**Who it is for**
- Machine builders who fit a compact four-axis SCARA robot arm into their small-part assembly cells. They need quick, repeatable placing, and service without setting up the whole machine again.

**Work**
- Rated payload 3 kg, 5 kg at most; reach 400 mm; vertical stroke 150 mm.
- At full reach, an arc of at least 230°; straight ahead, reach in to 190 mm.
- With 3 kg at full reach, swing 90° in 0.5 s. Lift at 0.9 m/s.
- Turn a tool and part of 0.005 kg m² by 180° in 0.35 s, and at least 300° either way.
- Press down with 100 N. Repeat a position within ±0.02 mm.

**Fit**
- At the table's edge or on a riser, on the builders' present pattern: four M8 on 104 × 144 mm, and two 6 mm dowels 144 mm apart, midway between the bolt rows.
- Tools clamp on a 16 mm h7 shaft with 30 mm free; three 4 mm air lines must pass through it.
- Three air lines and ten 24 V signal cores from the rear to the head.
- At most 19 kg, and 550 mm high with all lines.

**Supply and safety**
- Runs from our existing control cabinet: 220 V single phase, 0.7 kW.
- Indoors, IP40, two shifts, behind guards.
- Stops within 0.4 s from full speed, even with 5 kg.
- The load stays up when power fails; a fitter can free the lift with the drives off.
- Knows its position at switch-on.

**Service**
- A motor can be changed without parting the arm's joints.

**Business**
- 400 a year, mid-priced: cost matters, but accuracy comes first.
- We have machining, sheet metal, printing and assembly. Suppliers cast, forge, extrude, mould, grind, cut gears, coat and make circuit boards.

# The design

**What the swing asks of the joints**

To swing 90° in 0.5 s, the arm speeds up for half the time and brakes for the other half. That peaks at 360°/s and takes 25 rad/s². About the shoulder, 3 kg at 0.4 m gives 0.48 kg m². An outer arm of an estimated 7.5 kg, centred 290 mm out, gives 0.63, its own length of 0.34 m adds 0.07, and the motor's rotor and the wave generator, seen through the reducer, about 0.27. With the inner arm I reckon 1.47 kg m², so 1.47 × 25 = 37 N m. The elbow must hold the outer arm against the same swing, which takes about 17 N m.

With 5 kg at full reach the shoulder bearing carries about 41 N m of tilt at rest: 49 × 0.4 from the load and 74 × 0.29 from the outer arm.

**Dividing 400 mm between two links**

Equal links of 200 mm would fold in closer, but the outer one must hold every drive of the tool shaft. In line stand the screw nut's carrier (63 mm from the shaft), two motor plates (88), the idler (32), the foot of the cable bridge (11) and half the elbow motor (20): 214 mm. Links of 130 and 270 have the room, but at 138° of elbow they reach in only to 194 mm. I take 150 and 250, which reach in to 171 mm.

**Shoulder and elbow without backlash**

A planetary gearbox with 3 arcminutes of play would let the tool wander 0.35 mm at 400 mm. Strain wave units avoid that, and bring their own crossed roller bearings.

- Shoulder: size 20, 80:1, with a 400 W motor. 450°/s needs 6000 rpm, the motor's limit. The joint gives 34 N m rated and 74 N m peak.
- Elbow: size 17, 50:1, with a 100 W motor. It gives 13 and 34 N m at up to 720°/s.

Eight M6 screws on a 34 mm circle hold the arm to the shoulder. At about 9 kN each and a friction of 0.15 they pass 8 × 9000 × 0.15 × 0.017 = 184 N m.

Bare brass posts limit both joints when the arm is jogged with its zeros lost. The shoulder's post meets the base at 131.7°, where 74 N m acts on a 62 mm lever: 1.2 kN. A bored seat 16 mm deep takes the blow, not the screw.

**One shaft that lifts and turns**

A separate slide would have to carry the turning motor and its cables up and down. Instead a hollow 16 mm shaft has screw and spline tracks, with a driven nut for each. Three 4 mm air lines need a round hole of 8.6 mm; the bore is 11.

The lead is 16 mm; a lead of 5 mm would need 10,800 rpm at 0.9 m/s. A belt from 32 to 48 teeth gives 1 m/s at 5625 motor rpm, and 0.32 × 1.5 × 2π / 0.016 × 0.85 = 160 N rated. Turning the shaft alone would also screw it along, so the lift motor must follow the roll.

For the roll, the half turn takes about 0.6 N m, more than a 100 W motor's rated 0.32. One 3.75:1 belt would give the torque, but the motor would still see 0.005 / 3.75² = 0.00036 kg m², far more than a small rotor's own inertia. Two belts, 11.25:1 in all, cut this to a ninth. At the 6 N m peak the second belt pulls 6 / 0.0287 = 209 N. At 20 N per mm of width a 10 mm belt carries only 200 N, so it is 15 mm wide.

**Structure and processes for 400 a year**

- Base: a 6063 extrusion, sawn and milled. The same envelope as a solid block would weigh 6.9 kg, for a part of about 1.8 kg. The shoulder motor is 83 mm long and hangs from 88 mm above the table, which sets the height of 107 mm.
- Inner arm: milled from 6061 plate, 33 mm thick, because both reducer seats must be bored true to each other.
- Outer arm: an A356 sand casting with two milled rails. The motor plates and the idler slide on them to tension the belts. Sand patterns suit this volume better than a die.
- Cover: moulded ABS, 3 mm thick, with 0.5° of draft. The mould is a heavy cost at 400 a year. In return one piece closes round the shaft's sleeve with a 0.5 mm gap.
- Plates and brackets: laser-cut steel, bent where needed.
- Pulleys: the three large ones are turned from toothed 6061 bar. The shafts stand upright, so each has a flange under its belt.

Motors, reducers, the screw-spline, belts, bearings, seals and connectors are bought.

**Cables over the arm, not through it**

The motor shafts occupy the joints' axes, so the harness cannot pass there. A 34 mm conduit rises 119 mm behind the shoulder and enters the head above the elbow, bypassing the inner arm. It carries motor, encoder, brake, earth and user cables and the air lines. The price is height, and a narrower elbow range on one side once the shoulder is past 55°.

Behind the base, panel, conduit box and connector bracket come out together like a drawer, and every line parts there. A backup cell keeps the encoders' turn counts and is changed from outside.

**Assembly and service**

The shoulder reducer goes on the base, then its motor with adapter and wave generator from below, then the inner arm. The head is built on the bench. Its belts hang slack on the pulley flanges until idler and motors are lowered in and drawn back with a force gauge. Head, cable bridge, cover and rear panel follow.

Each joint motor comes out with its adapter and wave generator while the reducer stays bolted. The shoulder's leaves downward, so the robot must first come off the table. The cover lifts off over the conduit's free end, so the harness must be parted at the rear.

**Check against the brief**

- Payload, 3 and 5 kg: the lift has 160 N rated against about 55 N; the tilt on the reducers' bearings, and their life and the flexing harness's over two shifts, are to be worked out from the makers' ratings and tested.
- Reach 400 mm and stroke 150 mm: met. The shaft ends 63 mm below the feet, so at a table's edge the full stroke is free only beyond the edge; over the whole arc it needs a riser.
- Arc: met, 260°. At the 115° either way that the brief asks, the inner arm's flank passes the upright conduit by 119 × sin 65° − 44 − 17 = 47 mm.
- Reach in: met, 171 mm.
- 90° in 0.5 s: met by calculation, 37 of 74 N m at the shoulder and 17 of 34 at the elbow. But the elbow is rated 13, so such swings may fill only (13 / 17)² = 58% of the time; the builders must say whether their cycle allows that.
- Lift speed: met, 1 m/s.
- Turning: met by calculation, under 0.3 s for 180°; ±360°.
- Pressing 100 N: met, 160 N rated.
- Repeatability: to be tested.
- Table pattern, air lines and signal cores: met, with M8 holes on 104 × 144 mm, dowel holes 144 mm apart midway between them, three 4 mm lines and ten cores.
- Tool shaft: met, 16 h7 with 34 mm free.
- Mass: met, 16.8 kg. Height: about 490 mm at the conduit's crown with the arm ahead. With the arm swung right back the conduit's ends come closer and its crown rises, to an estimated 530 mm; to be tested.
- Supply: 220 V single phase is met. The motors' rated outputs alone total 0.7 kW, before losses, so the draw in work is to be tested; if it is too high, the controller must limit the axes' joint power.
- IP40: met by calculation. The sleeve alone would leave 1.0 mm round the shaft, but 1.7 mm at the shaft's ball tracks, where a 1 mm wire could enter. So a brass ring with a bore of 16.2 mm is glued into the sleeve's floor, with the shaft through it to centre it. Even with the shaft against one side, the gap at a track opposite is 0.2 + 0.7 = 0.9 mm. The ring's wear is to be tested.
- Stopping: estimated at 0.35 s with 5 kg, to be tested. The joints may run on by 130° or 200° meanwhile, so guards stand outside the whole reach. When power fails only the motors' shorted windings brake shoulder and elbow, and that time has yet to be calculated.
- Load held: missed. The brake holds 188 N against about 55 N. But the screw also turns the shaft with 0.14 N m, and the roll has no brake; only friction and its motor's shorted windings resist creep. Before release the roll motor must get a spring-applied brake too, with enough current from the cabinet for both coils. The brake makes the motor 33 mm longer, so that it ends 327 mm above the table. There it would run into the release button, whose pins hang down to 316 mm, and into the air unions and leads. New places for these under the bridge, and a way for the second coil's lead, have still to be worked out. The model doesn't have the roll brake yet.
- Freeing the lift: met, by a button on the head, while the cabinet supplies 24 V.
- Position at switch-on: met, with absolute encoders.
- Motor change: met; the changed axis then needs its zero set again. For a motor in the head, parting the harness also cuts the other two encoders there off from the cell: their turn counts must be set again near zero, the elbow's within 180 / 50 = 3.6°.
- Price: not costed; bought parts, casting and mould need quotes first.

Two weak spots remain. The posts are not crash stops: after a blow at speed the post is changed, and its seat and the reducer are checked. The posts need buffers sized for a blow at full speed. And past the top of the stroke the lift has only 1.5 mm before its lower collar's thin rubber pad meets the spline nut. That collar must move down, by up to 4 mm within the 30 mm of free shaft asked for, and get a thicker pad.

design.py (build123d, millimetres) builds the pieces and their assembly, and ends with product, the parts list, where each made piece names the folder of its shop programs. Its other words: bodies: what moves as one, the first standing still; joins: how the copies of a body hold; joints: a tree, each at 0 in the pose drawn; couples: gears, screws, belts and cables; cables: drawn only; order: each copy with the way it comes from, and how far; show: about six seconds of the product at work; stands: false if it is held, hung or bolted down; mounted: what a wall, door or bench holds; in_place: wound, tied or threaded where it sits; carries: the load of its use; yearly: how many are made in a year; spec: the ratings, loads, sizes and flows of such a product; drives: what moves each axis; tools: tool points with their payload; unit: two parts of one bought reducer or screw. Part 1 of 4:

FILE: design.py
"""Four-axis SCARA robot: 400 mm reach, 150 mm stroke, 3 kg rated load."""
import functools
import math
from types import SimpleNamespace as Sizes

from build123d import *


# ---------------------------------------------------------------- axes
INNER_LINK, OUTER_LINK, STROKE = 150, 250, 150
SHOULDER_RANGE, ELBOW_RANGE, ROLL_RANGE = 130, 138, 360
SHOULDER_POSE, ELBOW_POSE, ROLL_POSE = -15, 20, -110
LEAD_IN = 0.5  # chamfer on seats and spigots
SEAT_PLAY = 0.02  # off the diameter of a spigot in an H7 seat
PANEL_PLAY = 0.6  # on the diameter of a laser-cut hole for a fitting
TICK_W, TICK_DEPTH, TICK_L = 1, 0.4, 3  # zero marks

# ISO metric screws: coarse pitch, clearance hole, hexagon socket, cap head
PITCH = {3: 0.5, 4: 0.7, 5: 0.8, 6: 1.0, 8: 1.25}
CLEAR = {3: 3.4, 4: 4.5, 5: 5.5, 6: 6.6, 8: 9}
SOCKET = {3: 2.5, 4: 3, 5: 4, 6: 5, 8: 6}
CAP_HEAD = {3: 5.5, 4: 7, 5: 8.5, 6: 10, 8: 13}
SUNK_HEAD, SUNK_SOCKET = {3: 6.72, 5: 11.2, 8: 17.92}, {3: 2, 5: 3, 8: 5}  # ISO 10642
DOWEL_D, DOWEL_L, DOWEL_DEPTH, SET_SCREW = 4, 10, 5.5, 4
WASHER_D, WASHER_T = 9, 0.8  # captive on an M4 screw, ISO 10673
CLINCH_HOLE, CLINCH_D, CLINCH_H, CLINCH_SHANK = 4.2, 6.3, 1.5, 0.9  # M3 clinch nut

# ---------------------------------------------------------------- base
BASE_FRONT, BASE_REAR, BASE_W, BASE_H, BASE_EDGE, BASE_CORNER = -50, 96, 122, 107, 1.5, 2
BASE_WALL, BASE_CEILING, BASE_FILLET, BASE_ROOF, BASE_SPOT_D = 14, 92, 1.5, 10, 89  # the roof is thinner over the adapter
FOOT_W, FOOT_H, FOOT_R = 164, 20, 4
FOOT_HOLES = [(x, y) for x in (-29, 75) for y in (-72, 72)]
FOOT_BORE, FOOT_BORE_DEPTH = 15, 9
FOOT_DOWELS, FOOT_DOWEL_D, FOOT_DOWEL_DEPTH = [(23, -72), (23, 72)], 6, 10
GROOVES, GROOVE_Z, GROOVE_PITCH, GROOVE_W, GROOVE_DEPTH = 10, 29, 8, 1.6, 1
RECESS_W, RECESS_H, RECESS_DEPTH, RECESS_R = 117, 102, 4, 3
PLATE_T, PLATE_GAP = 3, 0.4
PLATE_SCREWS = [(y, z) for y in (-54, 54) for z in (6.5, 97)]
FLOOR_Z, FLOOR_R = PLATE_GAP + PLATE_T, 2
FLOOR_SCREWS = [(x, y) for x in (-22, 23, 68) for y in (-53, 53)]
SMALL_THREAD = 8  # depth of the blind M3 threads
PANEL_X = BASE_REAR - RECESS_DEPTH + PLATE_T
BLOCK_L, BLOCK_W, BLOCK_H, BLOCK_R = 14, 44, 6, 2
BLOCK_SCREWS, BLOCK_BORE, BLOCK_BORE_DEPTH = [(0, -15), (0, 15)], 6, 3.2
BASE_BLOCK_X, ARM_BLOCK_X, POINTER_W, POINTER_H = 53, -INNER_LINK + 41, 12, 14

# rear panel, as (y, z)
CONDUIT_X, CONDUIT_D = 119, 34
BOX_L, BOX_W, BOX_Z, BOX_H, BOX_R, BOX_EDGE = 46, 48, 5, 70, 4, 2
BOX_ROOM_W, BOX_ROOM_H, BOX_ROOM_L, BOX_ROOM_R = 41, 50, 41, 6.5
BOX_MID = BOX_Z + BOX_H / 2
BOX_SCREWS, BOX_THREAD = [(y, z) for y in (-18, 18) for z in (-30, 30)], 9
POWER_AT, SIGNAL_AT = (-6, 32), (-36, 61)  # power on the back of the conduit box, signal on the panel: each has a hand's room round it
POWER = Sizes(d=25.4, out=15, flange=31, flange_t=3, screws=24.6, back=22, inside=17, hole=23, pins=3.9)  # bayonet connector, shell 16
RECEPTACLE = Sizes(d=18, out=29, thread=16, inside=14, nut=19)
USER_AT, USER_INLET = (36, 82), Sizes(d=15, out=14, thread=12, inside=12, nut=15)
INLET_PLUG = Sizes(d=13, long=14, nose=8, outlet=11)
BASE_AIR = [(36, z) for z in (30, 46, 62)]
EARTH_STUDS = {"base": (-16.5, 84), "supply": (-5.5, 84), "head": (5.5, 84), "box": (16.5, 84)}  # one conductor on each
LUG_TURNS = (-20, 0, 0, 20)  # the outer lugs pass inside the heads of the box's screws
BOX_EARTH_Y = 9  # the box's own earth screw stands in its floor, under the conduit's hole
EARTH_AT, EARTH_NOTCH_W, EARTH_NOTCH_DEPTH, EARTH_THREAD = (-51.5, 84), 11, 7, 10  # the base's own earth screw, sunk in the end of its wall
CELL_D, CELL_L = 14.5, 50  # ER14505
HOLDER_AT, HOLDER = (-36, 32), Sizes(thread=18, inside=57, flange=21, flange_t=2, nut=21, bore=15, cap=20, cap_h=6, cap_thread=16, cap_in=5, spring=2)
NUT_ROOM, NUT_ROOM_DEPTH = (-44, 45, 12, 52, 4.5), 5  # y, z, width, height, radius: the base's wall is relieved for the corners of the holder's and the receptacle's nuts

# the bracket behind the rear panel, with the junction board and the motors' couplers
SHELF_Z, SHELF_W, SHELF_FRONT, SHELF_LIP, SHELF_NOTCH, SHELF_SCREWS = 5, 88, 32, 18, 50, [(-33, 13), (33, 13)]
RACK_Z, RACK_W, RACK_END = 50, 60, 58
COUPLER_X, COUPLERS = 47, {"shoulder": -21, "lift": -7, "roll": 7, "elbow": 21}
COUPLER_OUT, COUPLER_PLAY, COUPLER_BARB = 5, 0.2, 0.5
BOARD_X, BOARD_L, BOARD_W, BOARD_T, BOARD_R, STANDOFF_L = 61, 50, 80, 1.6, 2, 6
BOARD_HOLES, BOARD_HOLE_D = [(x, y) for x in (-19, 19) for y in (-35, 35)], 3.2
BOARD_SOCKETS = {"cell": (-14, -22), "signal": (7, -22), "brake": (7, -7), "lift": (7, 7), "roll": (7, 15), "elbow": (7, 23), "shoulder": (3, 33)}
BOARD_Z, STANDOFF_D = SHELF_Z + STANDOFF_L, 4.2

# ---------------------------------------------------------------- motors and strain wave units
BIG = Sizes(side=60, pilot=50, pilot_h=3, pcd=70, screw=5, flange=7, case=66, encoder=17, shaft=14, out=30, key=5, end_screw=5, bearing=(32, 9), rotor=28, winding=50)  # 400 W
SMALL = Sizes(side=40, pilot=30, pilot_h=2.5, pcd=46, screw=4, flange=5, case=51, encoder=17, shaft=8, out=25, key=2, end_screw=3, bearing=(19, 6), rotor=17, winding=32)  # 100 W
BRAKE_L, KEY_L, SHAFT_FLAT = 33, 14, 0.5
PLUG_W, PLUG_T, PLUG_L, PLUG_NOSE, PLUG_GRIP = 13, 9, 12, 6, 0.04
# z = 0 on the flange's mounting face, the output toward +z
GEAR_20 = Sizes(ratio=80, flange=88, flange_h=6, pcd=80, bolts=10, clock=0, body=72, body_h=24, pilot=62, pilot_h=4, cup=50, cup_h=14,
                out=54, out_h=28, out_pcd=34, out_bolts=8, out_screw=6, dowel_r=22.5, pins=[(0, 40)], motor=BIG, motor_z=-19)
GEAR_17 = Sizes(ratio=50, flange=79, flange_h=8, pcd=71, bolts=6, clock=30, body=63, body_h=28, pilot=48, pilot_h=2, cup=43.1, cup_h=18,
                out=44, out_h=31, out_pcd=27, out_bolts=6, out_screw=5, dowel_r=17.5, pins=[], motor=SMALL, motor_z=-21)
WAVE_WEB, OUT_THREAD = 2.5, 11
# Each motor comes out with its adapter and wave generator; the reducer stays on its own screws. Each spigot ends 1 short of its reducer's pilot
SHOULDER_ADAPTER = Sizes(d=88, t=9, spigot=GEAR_20.pilot, spigot_h=5, screws=[(x, y) for x in (-38, 38) for y in (-12.4, 12.4)], o_ring=59, motor=BIG, motor_ring=54)
ELBOW_ADAPTER = Sizes(d=70, flats=44, t=7, spigot=43.5, spigot_h=11, neck=3, screws=[(x, y) for x in (-11, 11) for y in (-28, 28)], o_ring=40, motor=SMALL, motor_ring=33)
ROOF_DOWEL_L, FLANGE_DOWEL_DEPTH = 18, 4.5
ROOF_RING, DECK_RING, OUTPUT_RING = 66, 54, 14  # bores of the O-rings that keep in the grease
RING_CORD, RING_GROOVE_W, RING_SQUEEZED, RING_STRETCH = 1.5, 2.2, 1.2, 0.3  # each is stretched over its groove's inner wall, and stays in

# ---------------------------------------------------------------- inner arm
ARM_Z, ARM_T, ARM_W, ARM_EDGE = 124, 33, 88, 1
GEAR_GAP = 1.5  # round a reducer's housing
ARM_BORE, ARM_BORE_DEPTH, ARM_MARK_L = 11, 7, 7
ELBOW_WELL_D, ELBOW_WELL_DEPTH, CAP_D, CAP_PCD = 42, 16, 60, 50
ARM_POCKETS, ARM_POCKET_DEPTH, ARM_POCKET_R = [(-60, 0, 30, 70), (-98, -28, 34, 18), (-98, 28, 34, 18)], 10, 7  # x, y, length, width
POST_D, SHOULDER_POST_OUT, ELBOW_POST_OUT, ELBOW_POST_X = 20, 26, 21, -96
SHOULDER_POST_X = -94
SHOULDER_POST_SEAT, SHOULDER_POST_SCREW, SHOULDER_POST_THREAD, ELBOW_POST_SEAT, ELBOW_POST_THREAD = 16, 5, 10, 7, 17
SHOULDER_POST_L, ELBOW_POST_L = SHOULDER_POST_SEAT + SHOULDER_POST_OUT, ELBOW_POST_SEAT + ELBOW_POST_OUT
POST_FLAT, POST_FLAT_L = 9.2, BASE_H - ARM_Z + SHOULDER_POST_OUT + 1  # two flats, so far from the shoulder post's axis, meet the base's side walls
POST_FLAT_TURN = math.degrees(math.acos((BASE_W / 2 + POST_FLAT) / -SHOULDER_POST_X))
POST_DOWEL_D, POST_DOWEL_L, POST_DOWEL_X, POST_DOWEL_DEPTH = 3, 8, 6.5, 4.5  # sets the flats square to the walls

# ---------------------------------------------------------------- outer arm: x from the elbow, z from the table
QUILL_X = -OUTER_LINK
TRAY_Z, TRAY_R, FLOOR_TOP, DECK_Z, RIM_Z, RAIL_Z = 166, 39.5, 179, 180, 194, 222
RAIL_FRONT, RAIL_REAR, RAIL_OUT, RAIL_IN, RAIL_Y, RAIL_THREAD = -223, -29, 37, 26, 31.5, 10
TROUGH_REAR, TROUGH_FLARE, NOSE_ROOM_R, CAST_DRAFT, CAST_R = -45, -211, 33, 1.5, 4
LUG_X, LUG_T, LUG_W, LUG_H, LUG_R, LUG_SCREWS = 29, 6, 26, 16, 2, [(-7, 204), (7, 204)]
DECK_THREAD, RIM_CHAMFER = 8.2, 0.6
ELBOW_OUT_Z = DECK_Z - GEAR_17.out_h
COVER_Z, COVER_TOP, COVER_WALL, COVER_DRAFT, COVER_EDGE = 164, 339, 3, 0.5, 8
SKIRT_R, SKIRT_STEP, STEP_R = 43, 2, 0.9
ROOF_X, ROOF_R = -110, 420
BOSS_D, BOSS_TOP, BOSS_R = 47, 331, 1
COVER_SCREWS, COVER_SCREW_Z = (-239, -128, -17), 185
WINDOW_L, WINDOW_W = 62, 46
USER_Z, USER_W, USER_H, USER_END, USER_R, USER_SCREWS = 300, 24, 32, 64, 3, [(0, -11), (0, 11)]

# quill: ball screw-spline 1616
QUILL_D, QUILL_TIP, QUILL_L = 16, 87, 367
QUILL_BORE, QUILL_LEAD = 11, 16  # three air lines, or two and the user's lead, pass down to the tool
TRACKS, TRACK_R, TRACK_DEPTH = 4, 1.2, 0.7
TOOL_FLAT_Z, TOOL_FLAT_L, TOOL_FLAT_DEPTH, TOOL_SEAT = 10, 10, 1, 3
NUT_RING_D, NUT_FLANGE_D, NUT_FLANGE_T, NUT_PCD, NUT_D, NUT_BOLTS = 48, 64, 6, 56, 36, 6
SPLINE_Z, SPLINE_RING_L, SPLINE_SLEEVE_D, SPLINE_SLEEVE_L, SPLINE_TOP, SPLINE_PCD = 175, 19, 31, 23, 13, 30
SCREW_Z, SCREW_RING_L, SCREW_SLEEVE_D, SCREW_SLEEVE_L, SCREW_TOP, SCREW_PCD = 236, 15, 32, 9, 16.5, 25
COLLAR_D, COLLAR_H, COLLAR_Z, COLLAR_SLIT, COLLAR_EDGE = 34, 9, 121, 1.5, 0.3
COLLAR_SCREW_X, COLLAR_SEAT, COLLAR_BORE, NOTCH_D = 9.4, 7, 7.4, 4.1  # the M4 clamp screw lies in a notch across the quill, and keys the collar
PAD_D, PAD_HOLE, PAD_T = 30, 17, 1.5
CARRIER_T, CARRIER_R, CARRIER_L, CARRIER_HOLE, CARRIER_SCREWS = 10, 36, 63, 40, [(x, y) for x in (37, 57) for y in (-RAIL_Y, RAIL_Y)]
CARRIER_DOWELS = [(47, -RAIL_Y), (47, RAIL_Y)]  # put the screw nut in line with the spline nut
DOWEL_SLOT_W, DOWEL_SLOT_L = DOWEL_D + SEAT_PLAY, 5  # the second dowel only clocks the carrier, in a slot that points at the first
SLEEVE_FOOT, SLEEVE_D, SLEEVE_L, SLEEVE_WELL, SLEEVE_WEB, SLEEVE_ROOM, QUILL_HOLE = 21, 40, 93, 36, 5, 34, 18
SLEEVE_PLAY, BUMPER_D, BUMPER_T, OVERTRAVEL = 0.1, 32, 10, 5  # the top collar meets the bumper so far past the stroke
SLEEVE_RING_D, SLEEVE_RING_BORE, SLEEVE_RING_T, SLEEVE_RING_PLAY = 22, 16.2, 2, 0.4  # lies in the sleeve's floor, with play for the glue
SLEEVE_FLOOR = QUILL_TIP + QUILL_L - COLLAR_H - STROKE - OVERTRAVEL - BUMPER_T - SCREW_Z

# belt drives: pitch, teeth, widths and stock lengths
LIFT = Sizes(pitch=3, small=32, large=48, width=10, length=306, z=214.5)  # 3GT
ROLL_1 = Sizes(pitch=3, small=16, large=48, width=10, length=189, z=213)  # 3GT
ROLL_2 = Sizes(pitch=3, small=16, large=60, width=15, length=420, z=196)  # 3GT
# A 3GT belt works at up to 20 N a mm of its width. At the drives' peaks these pull 63, 76 and 209 N, of 200, 200 and 300
PITCH_LINE, BELT_BACK = 0.381, 1.2
GAP_DEPTH, GAP_R, GAP_FLANK, GAP_TIP_R = 1.2, 0.9, 10, 0.3  # the 3GT groove, for a belt tooth of R0.85 x 1.14
PULLEY_SEAT, PULLEY_HUB_L, PULLEY_FLANGE_T, PULLEY_FLANGE_H, PULLEY_EDGE = 2, 6, 1, 2, 0.5
# The shafts stand upright, so each large pulley has a flange 1 under its belt; that of the long second roll belt has one 1 over it too
FLANGE_48, FLANGE_60, FLANGE_FLARE = Sizes(d=50, bore=39), Sizes(d=61, bore=48), 0.4
BELT_ROOM, STAKE = 1, 0.5  # each flange sits on a spigot whose edge is staked over it
SPIGOT_L = PULLEY_FLANGE_T + STAKE
SPLINE_PULLEY = Sizes(belt=ROLL_2, h=20, well=42, well_depth=8, pcd=SPLINE_PCD, flange=FLANGE_60, both=True)
SCREW_PULLEY = Sizes(belt=LIFT, h=14.5, well=34, well_depth=4.5, pcd=SCREW_PCD, flange=FLANGE_48, both=False)
WHEEL_H, WHEEL_HUB_D, WHEEL_HUB_L, WHEEL_SET_Z = 14.5, 22, 6, 17
MOTOR_PLATE_L, MOTOR_PLATE_W, MOTOR_PLATE_T, MOTOR_PLATE_R, PLATE_PILOT_PLAY, SLOT_TRAVEL = 44, 73, 4, 3, 0.3, 4
MOTOR_SLOTS = [(x, y) for x in (-13, 13) for y in (-RAIL_Y, RAIL_Y)]
PULL_D, PLATE_PULLS, IDLER_PULLS = 4, [(15, -24), (15, 24)], [(11, -25.5), (11, 25.5)]  # eyes for the force gauge that tensions a belt
IDLER_L, IDLER_FOOT, IDLER_W, IDLER_H, IDLER_R, IDLER_LIP, IDLER_RELIEF, IDLER_RELIEF_H, IDLER_HOLE = 32, 8, 44, 63, 5, 7, 25, 5, 21
IDLER_SLOTS, IDLER_CAP_SCREWS = [(x, y) for x in (-7, 7) for y in (-RAIL_Y, RAIL_Y)], [(0, -17), (0, 17)]
BEARING_BORE, BEARING_D, BEARING_W, BEARING_INNER = 12, 24, 6, 15.8  # 6901; 50 apart, the lower one takes 320 N at the roll's peak
IDLER_SHAFT_Z, IDLER_COLLAR_D, IDLER_COLLAR_L, IDLER_SCREW, IDLER_THREAD = 181, 15, 3, 5, 12
PINION_SEAT_L, PINION_FILLET = 24, 1
SPACER_L, SPACER_BORE, OUTER_SPACER_D = IDLER_H - IDLER_LIP - 2 * BEARING_W, 12.2, 23.9
PRELOAD = 0.02  # the inner spacer is so much longer, and takes up the bearings' play

# harness bridge and its fittings
SHEET_T, BEND_R, BRIDGE_W, BRIDGE_FRONT = 2, 2, 36, -132.5
BRIDGE_TOP, BRIDGE_LOW = COVER_TOP - COVER_WALL - 0.8, RIM_Z + 3
BRIDGE_PANEL_FRONT, BRIDGE_PANEL_REAR, BRIDGE_PANEL_W = -116, 17, 56
SKIRT_END, SKIRT_Z, TAB_X, TAB_W, TAB_Z, RELIEF_Y = -58, 295, -9, 12, 274, 23  # two skirts and a tab hang from the panel, and the leads are tied to them
HANGERS = [(-1, BRIDGE_PANEL_FRONT, SKIRT_END, SKIRT_Z), (1, BRIDGE_PANEL_FRONT, SKIRT_END, SKIRT_Z), (1, TAB_X - TAB_W / 2, TAB_X + TAB_W / 2, TAB_Z)]  # side, from, to, lower edge
RELIEFS = [(side, x) for side, x0, x1, z in HANGERS for x in (x0 - SHEET_T / 2, x1 + SHEET_T / 2) if x > BRIDGE_PANEL_FRONT]
TIE_W, TIE_T, TIE_HEAD, TIE_PLAY, TIE_SLOT = 2.5, 1, (4.5, 3.5, 4.5), 0.2, (3.5, 2)
GUARD_Z, GUARD_L, GUARD_DEPTH, GUARD_T, GUARD_GRIP = 295, 50, 5, 1, 0.4  # edge trim on the front leg, where the lift's leads pass
BRAKE_BOARD_X, BRAKE_BOARD_L, BRAKE_BOARD_W, BRAKE_BOARD_HOLES = -90, 34, 38, [(0, -15), (0, 15)]  # hangs under the panel
BRAKE_SOCKETS = {"supply": (-9, 3), "button": (7, -7), "coil": (9, 7)}
FLAP_X, FLAP_L, USER_WINDOW = -122, 11, (20, 12, 2)  # the window passes the user socket's plug
HEAD_AIR = [(-31, y) for y in (-16, 0, 16)]
BUTTON_X, BUTTON_D, BUTTON_BODY, BUTTON_PIN_L, BUTTON_PINS, HEAD_EARTH_X = -62, 12, 14, 5, 3.5, -122
FITTING_D, FITTING_H, FITTING_NECK, FITTING_NECK_H, FITTING_FLATS = 41, 22, 37, 7, 38.5
FITTING_THREAD, FITTING_THREAD_L, FITTING_BORE, LOCKNUT_D, LOCKNUT_H = 32, 9, 26, 42, 6  # M32 x 1.5
AIR_TUBE, AIR_D, AIR_HEX, AIR_OUT, AIR_IN, PANEL_NUT_H = 4, 10, 12, 13, 13, 3
LUG_RING_T, LUG_END = 0.8, 13.5
CORE_RING, AIR_RING = 9.3, 2.6  # where the lines lie in the conduit
CORES = {"user": 6, "elbow motor": 5, "roll motor": 5, "lift motor": 5, "brake": 3.5, "earth": 2.5, "lift encoder": 4.5, "roll encoder": 4.5, "elbow encoder": 4.5}  # diameters, in their order round that ring
TIES = {"power": Sizes(side=-1, xs=(-68, -104), z=301, leads=("lift motor", "brake")), "signal": Sizes(side=1, xs=(-68, -104), z=301, leads=("lift encoder", "earth")),
        "user": Sizes(side=1, xs=(TAB_X,), z=280, leads=("user",))}  # the leads lie one on the other, from z upward
INSERT_H, INSERT_SQUEEZE, INSERT_MIDDLE = 8, 1, 9.4

ON_FLOOR = (Align.CENTER, Align.CENTER, Align.MIN)
HANGING = (Align.CENTER, Align.CENTER, Align.MAX)
FLIP = Rot(180, 0, 0)


def centres(belt):
    """The centre distance at which a belt of stock length is taut."""
    free = belt.length - belt.pitch * (belt.small + belt.large) / 2
    step = belt.pitch * (belt.large - belt.small) / math.pi
    return round((free + math.sqrt(free**2 - 2 * step**2)) / 4, 1)


LIFT_X = QUILL_X + centres(LIFT)
IDLER_X = QUILL_X + centres(ROLL_2)
ROLL_X = IDLER_X + centres(ROLL_1)
MOTOR_Z = RAIL_Z + MOTOR_PLATE_T
RAIL_SCREWS = [(at + x, y) for at, holes in ((QUILL_X, CARRIER_SCREWS), (LIFT_X, MOTOR_SLOTS), (FLAP_X, [(0, -RAIL_Y), (0, RAIL_Y)]), (IDLER_X, IDLER_SLOTS), (ROLL_X, MOTOR_SLOTS)) for x, y in holes]
RAIL_DOWELS = [(QUILL_X + x, y) for x, y in CARRIER_DOWELS]


def ring(pcd, count, start=0, x=0):
    """The points of a bolt circle."""
    turns = [math.radians(start + 360 * k / count) for k in range(count)]
    return [(x + pcd / 2 * math.cos(t), pcd / 2 * math.sin(t)) for t in turns]


def dowel_at(gear, x=0):
    """The clocking dowel stands between two bolts of a reducer's output."""
    return ring(2 * gear.dowel_r, 1, 180 / gear.out_bolts, x)[0]


def flange_holes(motor):
    return ring(motor.pcd, 4, 45)


def on(plane, points):
    """Places on a face, for holes that go into it."""
    return Locations(*[plane * Pos(*p) for p in points])


def top(z):
    return Plane.XY.offset(z)


def under(z):
    """A face that looks down; its x and y are the piece's y and x."""
    return Plane((0, 0, z), x_dir=(0, 1, 0), z_dir=(0, 0, -1))


def below(z, points):
    return on(under(z), [(y, x) for x, y in points])


def tapped(d, depth):
    """A blind thread, with its core hole two pitches deeper."""
    Cylinder(d / 2, depth, align=HANGING, mode=Mode.SUBTRACT)
    Cylinder((d - PITCH[d]) / 2, depth + 2 * PITCH[d], align=HANGING, mode=Mode.SUBTRACT)


def bore(d, depth):
    Cylinder(d / 2, depth, align=HANGING, mode=Mode.SUBTRACT)


def reamed(d, depth):
    """A blind H7 hole, with its pilot hole a little deeper."""
    bore(d, depth)
    bore(d - 0.2, depth + 0.6)


def seat(d, depth):
    """A bore with a lead-in."""
    bore(d, depth)
    Cone(d / 2, d / 2 + LEAD_IN, LEAD_IN, align=HANGING, mode=Mode.SUBTRACT)


def countersunk(depth, d=3):
    """For an ISO 10642 screw."""
    bore(CLEAR[d], depth)
    Cone(CLEAR[d] / 2, SUNK_HEAD[d] / 2, (SUNK_HEAD[d] - CLEAR[d]) / 2, align=HANGING, mode=Mode.SUBTRACT)


def section(points):
    """A half section through (radius, z), for a revolve about Z."""
    with BuildSketch(Plane.XZ) as half:
        Polygon(*points, align=None)
    return half.sketch


def ring_groove(ring_bore):
    """The face groove of an O-ring, as a sketch."""
    with BuildSketch() as groove:
        Circle((ring_bore + RING_STRETCH) / 2 + RING_GROOVE_W)
        Circle((ring_bore + RING_STRETCH) / 2, mode=Mode.SUBTRACT)
    return groove.sketch


# ================================================================ base
def base_section(stock=0):
    """The extrusion, as (y, z); stock is left on the roof and under the feet."""
    side, inner, roof = BASE_W / 2, BASE_W / 2 - BASE_WALL, BASE_CEILING
    half = [(inner - BASE_FILLET, roof), (inner, roof - BASE_FILLET), (inner, FLOOR_Z), (RECESS_W / 2, FLOOR_Z), (RECESS_W / 2, -stock), (FOOT_W / 2, -stock),
            (FOOT_W / 2, FOOT_H - LEAD_IN), (FOOT_W / 2 - LEAD_IN, FOOT_H), (side, FOOT_H)]
    for z in (GROOVE_Z + k * GROOVE_PITCH for k in range(GROOVES)):
        half += [(side, z - GROOVE_W / 2), (side - GROOVE_DEPTH, z - GROOVE_W / 4), (side - GROOVE_DEPTH, z + GROOVE_W / 4), (side, z + GROOVE_W / 2)]
    half += [(side, BASE_H - BASE_EDGE), (side - BASE_EDGE - stock, BASE_H + stock)]
    return half + [(-y, z) for y, z in reversed(half)]


def base_envelope():
    """Over the feet the upright corners are rounded, and the roof's edge is broken all round."""
    with BuildPart() as envelope:
        with BuildSketch():
            with Locations(((BASE_FRONT + BASE_REAR) / 2, 0)):
                RectangleRounded(BASE_REAR - BASE_FRONT, BASE_W, BASE_CORNER)
        extrude(amount=BASE_H)
        chamfer(envelope.edges().group_by(Axis.Z)[-1], BASE_EDGE)
        Box(2 * FOOT_W, FOOT_W, FOOT_H, align=ON_FLOOR)
    return envelope.part


def make_base():
    length = BASE_REAR - BASE_FRONT
    front = Plane((BASE_FRONT + RECESS_DEPTH, 0, 0), x_dir=(0, -1, 0), z_dir=(-1, 0, 0))
    rear = Plane.YZ.offset(BASE_REAR - RECESS_DEPTH)
    with BuildPart() as base:
        with BuildSketch(Plane.YZ.offset(BASE_FRONT)):
            Polygon(*base_section(), align=None)
        extrude(amount=length, dir=(1, 0, 0))
        with BuildSketch():  # rounded corners of the feet
            with Locations((BASE_FRONT + length / 2, 0)):
                RectangleRounded(length, FOOT_W, FOOT_R)
        extrude(amount=BASE_H, mode=Mode.INTERSECT)
        add(base_envelope(), mode=Mode.INTERSECT)
        for end in (front, rear):  # recesses of the front plate and the rear panel
            with BuildSketch(end):
                RectangleRounded(RECESS_W, 2 * RECESS_H, RECESS_R)
            extrude(amount=RECESS_DEPTH, mode=Mode.SUBTRACT)
            with on(end, PLATE_SCREWS):
                tapped(3, SMALL_THREAD)
        with on(top(BASE_H), [(0, 0)]):
            seat(GEAR_20.pilot, BASE_ROOF)
        with below(BASE_CEILING, [(0, 0)]):
            bore(BASE_SPOT_D, BASE_H - BASE_ROOF - BASE_CEILING)
        with below(BASE_H - BASE_ROOF, [(0, 0)]):
            seat(GEAR_20.pilot, BASE_ROOF)
        with on(top(BASE_H), ring(GEAR_20.pcd, GEAR_20.bolts) + SHOULDER_ADAPTER.screws):  # M4
            bore(4, BASE_ROOF)
        with on(top(BASE_H), GEAR_20.pins):
            bore(DOWEL_D, BASE_ROOF)
        extrude(top(BASE_H) * ring_groove(ROOF_RING), -RING_SQUEEZED, mode=Mode.SUBTRACT)
        with BuildSketch(rear):  # the panel's nuts pass at any clocking
            with Locations(NUT_ROOM[:2]):
                RectangleRounded(*NUT_ROOM[2:])
        extrude(amount=-NUT_ROOM_DEPTH, mode=Mode.SUBTRACT)
        with BuildSketch(rear):  # a bare seat for the earth lug
            with Locations((EARTH_AT[0] + EARTH_NOTCH_W / 2, EARTH_AT[1])):
                SlotCenterToCenter(EARTH_NOTCH_W, EARTH_NOTCH_W)
        extrude(amount=-EARTH_NOTCH_DEPTH, mode=Mode.SUBTRACT)
        with on(rear.offset(-EARTH_NOTCH_DEPTH), [EARTH_AT]):
            tapped(4, EARTH_THREAD)
        with on(top(BASE_H), [(BASE_BLOCK_X + x, y) for x, y in BLOCK_SCREWS]):
            tapped(3, SMALL_THREAD)
        with on(top(FOOT_H), FOOT_HOLES):  # M8 table bolts
            bore(CLEAR[8], FOOT_H)
            bore(FOOT_BORE, FOOT_BORE_DEPTH)
        with below(0, FOOT_DOWELS):
            bore(FOOT_DOWEL_D, FOOT_DOWEL_DEPTH)
        with below(FLOOR_Z, FLOOR_SCREWS):
            tapped(3, SMALL_THREAD)
    return base.part


def end_plate():
    """The outline that the front plate and the rear panel share."""
    with BuildSketch() as plate:
        with Locations((0, RECESS_H / 2)):
            RectangleRounded(RECESS_W - 2 * PLATE_GAP, RECESS_H - 2 * PLATE_GAP, RECESS_R)
    return plate.sketch


def make_front_plate():
    with BuildPart() as plate:
        extrude(end_plate(), PLATE_T)
        with on(top(PLATE_T), PLATE_SCREWS):
            countersunk(PLATE_T)
    return plate.part


PANEL_HOLES = [(RECEPTACLE.thread + PANEL_PLAY, [SIGNAL_AT]), (USER_INLET.thread + PANEL_PLAY, [USER_AT]), (AIR_D + PANEL_PLAY, BASE_AIR),
               (HOLDER.thread + PANEL_PLAY, [HOLDER_AT]), (CLEAR[4], [(y, BOX_MID + z) for y, z in BOX_SCREWS])]


def make_rear_panel():
    with BuildPart() as panel:
        extrude(end_plate(), PLATE_T)
        with BuildSketch():  # the harness passes into the conduit box
            with Locations((0, BOX_MID)):
                RectangleRounded(BOX_ROOM_W, BOX_ROOM_H, BOX_ROOM_R)
            for d, places in PANEL_HOLES + [(4, EARTH_STUDS.values())]:
                with Locations(*places):
                    Circle(d / 2)
        extrude(amount=PLATE_T, mode=Mode.SUBTRACT)
        with on(top(PLATE_T), PLATE_SCREWS + SHELF_SCREWS):
            countersunk(PLATE_T)
    return panel.part


SHELF_REAR = PANEL_X - PLATE_T
STANDOFFS = [(BOARD_X + x, y) for x, y in BOARD_HOLES]
COUPLER_W, COUPLER_T = PLUG_W, PLUG_T + 1.2


def make_connector_bracket():
    """Comes out with the rear panel like a drawer: a shelf for the board, and over it a rack for the couplers."""
    t, start = SHEET_T, SHELF_FRONT + SHEET_T + BEND_R
    with BuildPart() as bracket:
        with BuildSketch(Plane.XZ):
            with BuildLine():
                FilletPolyline((start, SHELF_Z), (SHELF_REAR, SHELF_Z), (SHELF_REAR, SHELF_LIP), radius=BEND_R + t)
                FilletPolyline((start, SHELF_Z + t), (SHELF_REAR - t, SHELF_Z + t), (SHELF_REAR - t, SHELF_LIP), radius=BEND_R)
                Line((start, SHELF_Z), (start, SHELF_Z + t))
                Line((SHELF_REAR, SHELF_LIP), (SHELF_REAR - t, SHELF_LIP))
            make_face()
        extrude(amount=SHELF_W / 2, both=True)
        with Locations((SHELF_REAR, 0, SHELF_Z)):  # two lips, which pass the conduit box's screws
            Box(BEND_R + 2 * t, SHELF_NOTCH, SHELF_LIP, align=(Align.MAX, Align.CENTER, Align.MIN), mode=Mode.SUBTRACT)
        with BuildSketch(Plane.XZ):
            with BuildLine():
                FilletPolyline((BOARD_X, SHELF_Z), (SHELF_FRONT, SHELF_Z), (SHELF_FRONT, RACK_Z), (RACK_END, RACK_Z), radius=BEND_R + t)
                FilletPolyline((BOARD_X, SHELF_Z + t), (SHELF_FRONT + t, SHELF_Z + t), (SHELF_FRONT + t, RACK_Z - t), (RACK_END, RACK_Z - t), radius=BEND_R)
                Line((BOARD_X, SHELF_Z), (BOARD_X, SHELF_Z + t))
                Line((RACK_END, RACK_Z), (RACK_END, RACK_Z - t))
            make_face()
        extrude(amount=RACK_W / 2, both=True)
        with on(top(RACK_Z), [(COUPLER_X, y) for y in COUPLERS.values()]):
            Box(COUPLER_W + COUPLER_PLAY, COUPLER_T + COUPLER_PLAY, t, align=HANGING, mode=Mode.SUBTRACT)
        with on(top(SHELF_Z + t), STANDOFFS):
            bore(STANDOFF_D, t)
        with on(Plane.YZ.offset(SHELF_REAR), SHELF_SCREWS):
            bore(CLINCH_HOLE, t)
    return bracket.part


FLOOR_PLATE = ((BASE_FRONT + BASE_REAR) / 2, BASE_REAR - BASE_FRONT - 2 * RECESS_DEPTH - PLATE_GAP, RECESS_W - 2 * PLATE_GAP)  # middle, length, width


def make_floor_plate():
    """Lies outside up: it is turned over into the base."""
    with BuildPart() as plate:
        with BuildSketch():
            with Locations((FLOOR_PLATE[0], 0)):
                RectangleRounded(*FLOOR_PLATE[1:], FLOOR_R)
        extrude(amount=PLATE_T)
        with on(top(PLATE_T), FLOOR_SCREWS):
            countersunk(PLATE_T)
    return plate.part


POWER_ON_BOX = (POWER_AT[0], POWER_AT[1] - BOX_MID)
BOX_EARTH = Plane((BOX_EARTH_Y, -BOX_ROOM_H / 2, CONDUIT_X - PANEL_X), x_dir=(0, 0, -1), z_dir=(0, 1, 0))
POWER_SCREWS = [(a * POWER.screws / 2, b * POWER.screws / 2) for a in (-1, 1) for b in (-1, 1)]


def make_conduit_box():
    """Its open side is z = 0, and y points up the conduit."""
    with BuildPart() as box:
        with BuildSketch():
            RectangleRounded(BOX_W, BOX_H, BOX_R)
        extrude(amount=BOX_L)
        chamfer(box.edges().group_by(Axis.Z)[-1], BOX_EDGE)
        with BuildSketch():
            RectangleRounded(BOX_ROOM_W, BOX_ROOM_H, BOX_ROOM_R)
        extrude(amount=BOX_ROOM_L, mode=Mode.SUBTRACT)
        with below(0, BOX_SCREWS):
            tapped(4, BOX_THREAD)
        with Locations(Plane((0, BOX_H / 2, CONDUIT_X - PANEL_X), z_dir=(0, 1, 0))):  # M32 x 1.5
            bore(FITTING_THREAD, BOX_H / 2)
        with Locations(BOX_EARTH):  # M4; the room and the receptacle's seat are left bare
            bore(4, (BOX_H - BOX_ROOM_H) / 2)
        with on(top(BOX_L), [POWER_ON_BOX]):
            bore(POWER.hole, BOX_L - BOX_ROOM_L)
            with Locations(*POWER_SCREWS):  # M3
                bore(3, BOX_L - BOX_ROOM_L)
    return box.part


def adapter(size):
    """z = 0 is the motor's face; an O-ring in the spigot seals it in its bore."""
    r, pilot, spigot, root, high, c = size.d / 2, size.motor.pilot / 2, (size.spigot - SEAT_PLAY) / 2, size.spigot / 2 - RING_SQUEEZED, size.t + size.spigot_h, LEAD_IN
    low, up = (size.t + (size.spigot_h + side * RING_GROOVE_W) / 2 for side in (-1, 1))
    with BuildPart() as ring_plate:
        revolve(section([(pilot, c), (pilot + c, 0), (r - c, 0), (r, c), (r, size.t - c), (r - c, size.t), (spigot, size.t), (spigot, low), (root, low), (root, up), (spigot, up),
                         (spigot, high - c), (spigot - c, high), (pilot, high)]), Axis.Z)
        extrude(ring_groove(size.motor_ring), RING_SQUEEZED, mode=Mode.SUBTRACT)
        with on(top(size.t), size.screws):
            bore(CLEAR[4], size.t)
        with on(top(size.t), flange_holes(size.motor)):
            bore(size.motor.screw, size.t)
    return ring_plate.part


def make_motor_adapter():
    with BuildPart() as shoulder:
        add(adapter(SHOULDER_ADAPTER))
        with on(top(SHOULDER_ADAPTER.t), GEAR_20.pins):
            reamed(DOWEL_D, DOWEL_DEPTH)
    return shoulder.part


def make_elbow_adapter():
    """Its flats pass between the tray's rails and lug; the threads of the motor's screws run out in the spigot's neck."""
    size = ELBOW_ADAPTER
    with BuildPart() as elbow:
        add(adapter(size))
        with BuildSketch(top(size.t)):
            Circle(size.d / 2)
            Circle(size.spigot / 2 - RING_SQUEEZED, mode=Mode.SUBTRACT)
        extrude(amount=size.neck, mode=Mode.SUBTRACT)
        Box(size.flats, 2 * size.d, size.d, mode=Mode.INTERSECT)
    return elbow.part


def datum_block(high):
    """The tick on its top stands in line with a tick on the next link at the joint's zero."""
    with BuildPart() as block:
        with BuildSketch():
            RectangleRounded(BLOCK_L, BLOCK_W, BLOCK_R)
        extrude(amount=BLOCK_H)
        with on(top(BLOCK_H), BLOCK_SCREWS):
            bore(CLEAR[3], BLOCK_H)
            bore(BLOCK_BORE, BLOCK_BORE_DEPTH)
        Box(BLOCK_L, POINTER_W, high, align=ON_FLOOR)
        with Locations((0, 0, high)):
            Box(BLOCK_L, TICK_W, TICK_DEPTH, align=HANGING, mode=Mode.SUBTRACT)
    return block.part


def make_shoulder_datum():
    return datum_block(POINTER_H)


def make_elbow_datum():
    return datum_block(BLOCK_H)


def bare_board(length, width, holes):
    with BuildPart() as board:
        with BuildSketch():
            RectangleRounded(length, width, BOARD_R)
            with Locations(*holes):
                Circle(BOARD_HOLE_D / 2, mode=Mode.SUBTRACT)
        extrude(amount=BOARD_T)
    return board.part


def make_junction_board():
    return bare_board(BOARD_L, BOARD_W, BOARD_HOLES)


# ================================================================ inner arm
SHOULDER_SEAT = BASE_H + GEAR_20.out_h - ARM_Z  # depths of the two output seats
ELBOW_SEAT = ARM_Z + ARM_T - ELBOW_OUT_Z
OUTPUT_PILOT = 2


def make_inner_arm():
    elbow = [(-INNER_LINK, 0)]
    with BuildPart() as arm:
        with BuildSketch():
            with Locations((-INNER_LINK / 2, 0)):
                SlotCenterToCenter(INNER_LINK, ARM_W)
        extrude(amount=ARM_T)
        chamfer(arm.edges().group_by(Axis.Z)[0] + arm.edges().group_by(Axis.Z)[-1], ARM_EDGE)
        # shoulder: the reducer's output enters from below, its screws from above
        with below(0, [(0, 0)]):
            seat(GEAR_20.body + 2 * GEAR_GAP, SHOULDER_SEAT - OUTPUT_PILOT)
        with below(SHOULDER_SEAT - OUTPUT_PILOT, [(0, 0)]):
            seat(GEAR_20.out, OUTPUT_PILOT)
        with on(top(ARM_T), ring(GEAR_20.out_pcd, GEAR_20.out_bolts)):
            bore(CLEAR[GEAR_20.out_screw], ARM_T)
            bore(ARM_BORE, ARM_BORE_DEPTH)
        with below(SHOULDER_SEAT, [dowel_at(GEAR_20)]):
            reamed(DOWEL_D, DOWEL_DEPTH)
        extrude(top(SHOULDER_SEAT) * ring_groove(OUTPUT_RING), RING_SQUEEZED, mode=Mode.SUBTRACT)
        with Locations((ARM_W / 2, 0, 0)):  # the shoulder's zero mark
            Cylinder(TICK_W / 2, TICK_L, align=ON_FLOOR, mode=Mode.SUBTRACT)
        with BuildSketch(top(ARM_T)):  # and its line on the top
            with Locations((ARM_W / 2, 0)):
                SlotCenterToCenter(2 * ARM_MARK_L, TICK_W)
        extrude(amount=-TICK_DEPTH, mode=Mode.SUBTRACT)
        # elbow: the output enters from above, its screws from a capped well below
        with on(top(ARM_T), elbow):
            seat(GEAR_17.body + 2 * GEAR_GAP, ELBOW_SEAT - OUTPUT_PILOT)
        with on(top(ARM_T - ELBOW_SEAT + OUTPUT_PILOT), elbow):
            seat(GEAR_17.out, OUTPUT_PILOT)
        with on(top(ARM_T - ELBOW_SEAT), [dowel_at(GEAR_17, -INNER_LINK)]):
            reamed(DOWEL_D, DOWEL_DEPTH)
        extrude(Pos(-INNER_LINK, 0, ARM_T - ELBOW_SEAT) * ring_groove(OUTPUT_RING), -RING_SQUEEZED, mode=Mode.SUBTRACT)
        with below(0, elbow):
            bore(ELBOW_WELL_D, ELBOW_WELL_DEPTH)
            seat(CAP_D + 2 * PLATE_GAP, PLATE_T)
        with below(0, ring(GEAR_17.out_pcd, GEAR_17.out_bolts, x=-INNER_LINK)):
            bore(CLEAR[GEAR_17.out_screw], ARM_T)
        with below(PLATE_T, ring(CAP_PCD, 3, x=-INNER_LINK)):
            tapped(3, SMALL_THREAD)
        with BuildSketch():  # pockets between ribs
            for x, y, length, width in ARM_POCKETS:
                with Locations((x, y)):
                    RectangleRounded(length, width, ARM_POCKET_R)
        extrude(amount=ARM_POCKET_DEPTH, mode=Mode.SUBTRACT)
        with below(0, [(SHOULDER_POST_X, 0)]):
            seat(POST_D, SHOULDER_POST_SEAT)
        with below(SHOULDER_POST_SEAT, [(SHOULDER_POST_X, 0)]):
            tapped(SHOULDER_POST_SCREW, SHOULDER_POST_THREAD)
        with below(SHOULDER_POST_SEAT, [(SHOULDER_POST_X + POST_DOWEL_X, 0)]):
            reamed(POST_DOWEL_D, POST_DOWEL_DEPTH)
        with on(top(ARM_T), [(ARM_BLOCK_X + x, y) for x, y in BLOCK_SCREWS]):
            tapped(3, SMALL_THREAD)
    return arm.part


def make_elbow_cap():
    with BuildPart() as cap:
        Cylinder(CAP_D / 2, PLATE_T, align=ON_FLOOR)
        with on(top(PLATE_T), ring(CAP_PCD, 3)):
            countersunk(PLATE_T)
    return cap.part


def make_stop_post():
    """A bored seat of the inner arm takes the blow; the screw only keeps the post in, and is thin so that the struck end stays solid."""
    with BuildPart() as post:
        Cylinder((POST_D - SEAT_PLAY) / 2, SHOULDER_POST_L, align=ON_FLOOR)
        chamfer(post.edges().filter_by(GeomType.CIRCLE), LEAD_IN)
        with on(top(SHOULDER_POST_L), [(0, 0)]):
            countersunk(SHOULDER_POST_L, SHOULDER_POST_SCREW)
        with Locations(*[Rot(0, 0, side * POST_FLAT_TURN) * Pos(POST_FLAT, 0, SHOULDER_POST_L) for side in (-1, 1)]):
            Box(POST_D, POST_D, POST_FLAT_L, align=(Align.MIN, Align.CENTER, Align.MAX), mode=Mode.SUBTRACT)
        with below(0, [(POST_DOWEL_X, 0)]):
            reamed(POST_DOWEL_D, POST_DOWEL_DEPTH)
    return post.part


def make_elbow_post():
    """Drawn into its seat by a screw through the tray's floor, so that no thread in the casting takes the blow."""
    with BuildPart() as post:
        Cylinder((POST_D - SEAT_PLAY) / 2, ELBOW_POST_L, align=ON_FLOOR)
        chamfer(post.edges().filter_by(GeomType.CIRCLE), LEAD_IN)
        with on(top(ELBOW_POST_L), [(0, 0)]):
            tapped(8, ELBOW_POST_THREAD)
    return post.part


# ================================================================ outer arm
def head_plan(r):
    """The outline of tray and cover: round about the elbow and about the quill."""
    with BuildSketch() as plan:
        with Locations((QUILL_X / 2, 0)):
            SlotCenterToCenter(OUTER_LINK, 2 * r)
    return plan.sketch


def trough_plan():
    """The room of the belts, at the floor of the tray."""
    reach = TROUGH_FLARE - QUILL_X
    turn = math.atan2(RAIL_IN, reach) + math.acos(NOSE_ROOM_R / math.hypot(reach, RAIL_IN))  # where the flare touches the round
    start = (QUILL_X + NOSE_ROOM_R * math.cos(turn), NOSE_ROOM_R * math.sin(turn))
    with BuildSketch() as plan:
        with BuildLine():
            FilletPolyline(start, (TROUGH_FLARE, RAIL_IN), (TROUGH_REAR, RAIL_IN), (TROUGH_REAR, -RAIL_IN), (TROUGH_FLARE, -RAIL_IN), (start[0], -start[1]), radius=2 * CAST_R)
            ThreePointArc(start, (QUILL_X - NOSE_ROOM_R, 0), (start[0], -start[1]))
        make_face()
    return plan.sketch


def tray_casting(stock=0):
    """The tray as it is poured, z = 0 on its underside; stock lies on the faces that are milled."""
    rim, rail = RIM_Z - TRAY_Z, RAIL_Z - TRAY_Z
    with BuildPart() as trough:
        extrude(top(FLOOR_TOP - TRAY_Z) * trough_plan(), rail, dir=(0, 0, 1), taper=-CAST_DRAFT)
        fillet(trough.edges().group_by(Axis.Z)[0], CAST_R)
    with BuildPart() as casting:
        extrude(top(-stock) * head_plan(TRAY_R + 1.5 * stock), rim + 2 * stock, taper=CAST_DRAFT * bool(stock))
        with BuildSketch(top(rim)):  # two rails carry the motors and the screw nut
            with Locations(*[((RAIL_FRONT + RAIL_REAR) / 2, side * (RAIL_OUT + RAIL_IN) / 2) for side in (-1, 1)]):
                RectangleRounded(RAIL_REAR - RAIL_FRONT, RAIL_OUT - RAIL_IN, CAST_R)
        extrude(amount=rail - rim + stock, taper=1)
        with BuildSketch(top(rim)):  # the lug of the bridge
            with Locations((LUG_X - LUG_T / 2, 0)):
                RectangleRounded(LUG_T + 3 * stock, LUG_W + 3 * stock, LUG_R + stock)
        extrude(amount=LUG_H + stock, taper=CAST_DRAFT * bool(stock))
        if stock:  # the fillets at the feet of rails and lug are milled away with it
            deck = min(casting.faces().filter_by(Plane.XY), key=lambda f: abs(f.center().Z - rim - stock))
            fillet([e for foot in deck.inner_wires() for e in foot.edges()], stock)
        add(trough.part, mode=Mode.SUBTRACT)
    return casting.part

def make_tray():
    deck, rim, rail = DECK_Z - TRAY_Z, RIM_Z - TRAY_Z, RAIL_Z - TRAY_Z
    with BuildPart() as tray:
        add(tray_casting())
        ledge = min(tray.faces().filter_by(Plane.XY), key=lambda f: abs(f.center().Z - rim))
        chamfer(ledge.outer_wire().edges(), RIM_CHAMFER)  # leads the cover on
        # elbow: the reducer hangs under the deck, the motor's adapter stands on it
        with below(0, [(0, 0)]):
            bore(GEAR_17.flange + 2 * GEAR_GAP, deck)
        with below(deck, [(0, 0)]):
            seat(GEAR_17.pilot, GEAR_17.pilot_h + LEAD_IN)
        extrude(top(deck) * ring_groove(DECK_RING), RING_SQUEEZED, mode=Mode.SUBTRACT)
        with on(top(rim), [(0, 0)]):
            seat(ELBOW_ADAPTER.spigot, rim)
        with on(top(rim), ring(GEAR_17.pcd, GEAR_17.bolts, GEAR_17.clock)):
            bore(4, rim)
        with on(top(rim), ELBOW_ADAPTER.screws):
            tapped(4, DECK_THREAD)
        # nose: the seat of the spline nut
        with on(top(rim), [(QUILL_X, 0)]):
            bore(NUT_FLANGE_D + 1, RIM_Z - SPLINE_Z)
        with on(top(SPLINE_Z - TRAY_Z), [(QUILL_X, 0)]):
            seat(NUT_RING_D, rim)
        with on(top(SPLINE_Z - TRAY_Z), ring(NUT_PCD, NUT_BOLTS, x=QUILL_X)):
            bore(4, rim)
        with on(top(rail), RAIL_SCREWS):
            tapped(4, RAIL_THREAD)
        with on(top(rail), RAIL_DOWELS):
            reamed(DOWEL_D, DOWEL_DEPTH)
        with on(top(FLOOR_TOP - TRAY_Z), [(ELBOW_POST_X, 0)]):
            countersunk(rim, 8)
        with below(0, [(ELBOW_POST_X, 0)]):
            seat(POST_D, ELBOW_POST_SEAT)
        with Locations(*[Pos(0, 0, -TRAY_Z) * place for place in cover_screws(TRAY_R)]):
            tapped(3, SMALL_THREAD)
        with on(Plane.YZ.offset(LUG_X), [(y, z - TRAY_Z) for y, z in LUG_SCREWS]):
            bore(4, LUG_T)
    return tray.part


def cover_screws(y):
    """Three places on each side of the head, z pointing outward."""
    return [Pos(x, side * y, COVER_SCREW_Z) * Rot(-90 * side, 0, 0) for side in (-1, 1) for x in COVER_SCREWS]


COVER_SCREW_Y = SKIRT_R - (COVER_SCREW_Z - COVER_Z) * math.tan(math.radians(COVER_DRAFT))


@functools.cache
def cover_body(wall=0):
    """The cover's outside, z = 0 on its rim; with wall, the room in it."""
    high, step, nose = COVER_TOP - COVER_Z - wall, RIM_Z + COVER_WALL - COVER_Z - wall, QUILL_X - SKIRT_R - 5
    lean = math.tan(math.radians(COVER_DRAFT))
    drop = ROOF_R - wall - math.sqrt((ROOF_R - wall) ** 2 - (ROOF_X - nose) ** 2)
    with BuildPart() as body:
        extrude(top(step) * head_plan(SKIRT_R - SKIRT_STEP - wall - step * lean), high, taper=COVER_DRAFT)
        with BuildSketch(Plane.XZ):  # the roof: level over the motors, an arc down to the nose
            with BuildLine():
                Polyline((nose, high - drop), (nose, 0), (SKIRT_R, 0), (SKIRT_R, high), (ROOF_X, high))
                TangentArc((ROOF_X, high), (nose, high - drop), tangent=(-1, 0))
            make_face()
        extrude(amount=SKIRT_R, both=True, mode=Mode.INTERSECT)
        roof = [f for f in body.faces() if f.normal_at().Z > 0.5]
        fillet([e for f in roof for e in f.edges() if abs(e.center().X - ROOF_X) > 1], COVER_EDGE - wall)
        extrude(head_plan(SKIRT_R - wall), step, taper=COVER_DRAFT)
        ledge = min(body.faces().filter_by(Plane.XY), key=lambda f: abs(f.center().Z - step))
        fillet(ledge.outer_wire().edges() + ledge.inner_wires()[0].edges(), STEP_R)
        foot = high - drop - COVER_EDGE
        with Locations((QUILL_X, 0, foot)):  # the boss round the quill
            rise = BOSS_TOP - COVER_Z - foot
            Cone(BOSS_D / 2 - wall + rise * lean, BOSS_D / 2 - wall, rise, align=ON_FLOOR)
        boss = min(body.faces().filter_by(GeomType.CONE), key=lambda f: -f.center().Z)
        rims = [e for e in boss.edges() if e.geom_type != GeomType.LINE]
        fillet([e for e in rims if not wall or e.geom_type != GeomType.CIRCLE], BOSS_R)
    return body.part


def cover_windows():
    """The openings over the bridge's panel and for the user socket, and the notch that is the elbow's zero mark."""
    with BuildPart() as panel:
        with BuildSketch(top(COVER_TOP - COVER_Z - COVER_WALL)):
            with Locations((-WINDOW_L / 2, 0)):
                SlotCenterToCenter(WINDOW_L, WINDOW_W)
            with Locations((HEAD_AIR[0][0], 0)):
                RectangleRounded(2 * AIR_HEX, WINDOW_W + 4, 4)
        extrude(amount=COVER_WALL)
    with BuildPart() as socket:
        with BuildSketch(Plane.YZ.offset(LUG_X)):
            with Locations((0, USER_Z - COVER_Z)):
                RectangleRounded(USER_W + 2 * PLATE_GAP, USER_H + 2 * PLATE_GAP, USER_R + PLATE_GAP)
        extrude(amount=SKIRT_R - LUG_X)
    with BuildPart() as notch:
        with Locations((SKIRT_R - COVER_WALL / 2, 0, 0)):
            Box(2 * COVER_WALL, TICK_W, TICK_W, align=ON_FLOOR)
    return panel.part, socket.part, notch.part


def make_cover():
    with BuildPart() as cover:
        add(cover_body())
        add(cover_body(COVER_WALL), mode=Mode.SUBTRACT)
        for window in cover_windows():
            add(window, mode=Mode.SUBTRACT)
        with Locations(*[Pos(0, 0, -COVER_Z) * place for place in cover_screws(COVER_SCREW_Y + 0.03)]):
            countersunk(COVER_WALL + 1)
    return cover.part


def make_motor_plate():
    with BuildPart() as plate:
        with BuildSketch():
            RectangleRounded(MOTOR_PLATE_L, MOTOR_PLATE_W, MOTOR_PLATE_R)
            Circle(SMALL.pilot / 2 + PLATE_PILOT_PLAY, mode=Mode.SUBTRACT)
            with Locations(*flange_holes(SMALL)):
                Circle(SMALL.screw / 2, mode=Mode.SUBTRACT)
            with Locations(*MOTOR_SLOTS):  # the belt is tensioned in these
                SlotCenterToCenter(SLOT_TRAVEL, CLEAR[4], mode=Mode.SUBTRACT)
            with Locations(*PLATE_PULLS):
                Circle(PULL_D / 2, mode=Mode.SUBTRACT)
        extrude(amount=MOTOR_PLATE_T)
    return plate.part


def make_idler_housing():
    with BuildPart() as housing:
        with BuildSketch():
            RectangleRounded(IDLER_L, MOTOR_PLATE_W, MOTOR_PLATE_R)
            with Locations(*IDLER_SLOTS):
                SlotCenterToCenter(SLOT_TRAVEL, CLEAR[4], mode=Mode.SUBTRACT)
            with Locations(*IDLER_PULLS):
                Circle(PULL_D / 2, mode=Mode.SUBTRACT)
        extrude(amount=IDLER_FOOT)
        with BuildSketch():
            RectangleRounded(IDLER_L, IDLER_W, IDLER_R)
        extrude(amount=IDLER_H)
        with on(top(IDLER_H), [(0, 0)]):
            seat(BEARING_D, IDLER_H - IDLER_LIP)
            bore(IDLER_HOLE, IDLER_H)
        with below(0, [(0, 0)]):
            bore(IDLER_RELIEF, IDLER_RELIEF_H)
        with on(top(IDLER_H), IDLER_CAP_SCREWS):
            tapped(3, SMALL_THREAD)
    return housing.part


def make_idler_cap():
    with BuildPart() as cap:
        with BuildSketch():
            RectangleRounded(IDLER_L, IDLER_W, IDLER_R)
            Circle(IDLER_HOLE / 2, mode=Mode.SUBTRACT)
            with Locations(*IDLER_CAP_SCREWS):
                Circle(CLEAR[3] / 2, mode=Mode.SUBTRACT)
        extrude(amount=SHEET_T)
    return cap.part


IDLER_SHOULDER = RAIL_Z + IDLER_LIP - IDLER_SHAFT_Z
IDLER_SHAFT_L = RAIL_Z + IDLER_H - IDLER_SHAFT_Z - 0.3
IDLER_JOURNAL = BEARING_BORE + 0.004  # k5
IDLER_FLATS = [(SMALL.shaft, 0, PULLEY_HUB_L + 1), (BEARING_BORE, IDLER_SHOULDER - IDLER_COLLAR_L - WHEEL_HUB_L - 1, IDLER_SHOULDER - IDLER_COLLAR_L - 1)]  # diameter, from, to


def make_idler_shaft():
    """Only the pinion's seat is 8 across; wheel and bearings sit on 12."""
    low, step, journal = IDLER_SHOULDER - IDLER_COLLAR_L, PINION_SEAT_L + PINION_FILLET, IDLER_JOURNAL / 2
    r, wheel = (SMALL.shaft - SEAT_PLAY) / 2, (BEARING_BORE - SEAT_PLAY) / 2
    with BuildPart() as shaft:
        with BuildSketch(Plane.XZ) as half:
            Polygon((0, 0), (r - LEAD_IN, 0), (r, LEAD_IN), (r, step), (wheel - LEAD_IN, step), (wheel, step + LEAD_IN), (wheel, low), (IDLER_COLLAR_D / 2, low),
                    (IDLER_COLLAR_D / 2, IDLER_SHOULDER), (journal, IDLER_SHOULDER), (journal, IDLER_SHAFT_L - LEAD_IN), (journal - LEAD_IN, IDLER_SHAFT_L), (0, IDLER_SHAFT_L), align=None)
            fillet(half.vertices().sort_by_distance((r, step, 0))[0], PINION_FILLET)
        revolve(axis=Axis.Z)
        for d, start, end in IDLER_FLATS:  # for the set screws
            with Locations((d - SHAFT_FLAT, 0, start)):
                Box(d, d, end - start, align=ON_FLOOR, mode=Mode.SUBTRACT)
        with on(top(IDLER_SHAFT_L), [(0, 0)]):
            tapped(IDLER_SCREW, IDLER_THREAD)
    return shaft.part


def make_idler_spacer():
    with BuildPart() as spacer:
        Cylinder(IDLER_COLLAR_D / 2, SPACER_L + PRELOAD, align=ON_FLOOR)
        Hole(SPACER_BORE / 2)
    return spacer.part


def make_outer_spacer():
    """Holds the two outer rings apart, between the housing's lip and the cap."""
    with BuildPart() as spacer:
        Cylinder(OUTER_SPACER_D / 2, SPACER_L, align=ON_FLOOR)
        Hole(IDLER_HOLE / 2)
    return spacer.part


def tip_radius(pitch, teeth):
    return pitch * teeth / (2 * math.pi) - PITCH_LINE


@functools.cache
def toothed(pitch, teeth):
    """The outline of a 3GT pulley: round-bottomed grooves, flanks that open toward the rim, and rounded tips."""
    tip, flank = tip_radius(pitch, teeth), math.radians(GAP_FLANK)
    x, y = tip - GAP_DEPTH + GAP_R * (1 - math.sin(flank)), GAP_R * math.cos(flank)  # where bottom and flank meet
    mouth = y + (tip - x) * math.tan(flank)
    with BuildSketch() as groove:
        with BuildLine():
            ThreePointArc((x, -y), (tip - GAP_DEPTH, 0), (x, y))
            Polyline((x, y), (tip, mouth), (tip, -mouth), (x, -y))
        make_face()
    with BuildSketch() as wheel:
        Circle(tip)
        with PolarLocations(0, teeth):
            add(groove.sketch, mode=Mode.SUBTRACT)
        fillet([v for v in wheel.vertices() if math.hypot(v.X, v.Y) > tip - 0.01], GAP_TIP_R)
    return wheel.sketch


def belt_lead_in(belt, z, side):
    """The chamfer over which a belt slips on, at the upper (side 1) or lower end of the teeth."""
    tip = tip_radius(belt.pitch, belt.large)
    revolve(section([(tip - PULLEY_EDGE, z), (tip + 1, z), (tip + 1, z - side * (PULLEY_EDGE + 1))]), Axis.Z, mode=Mode.SUBTRACT)
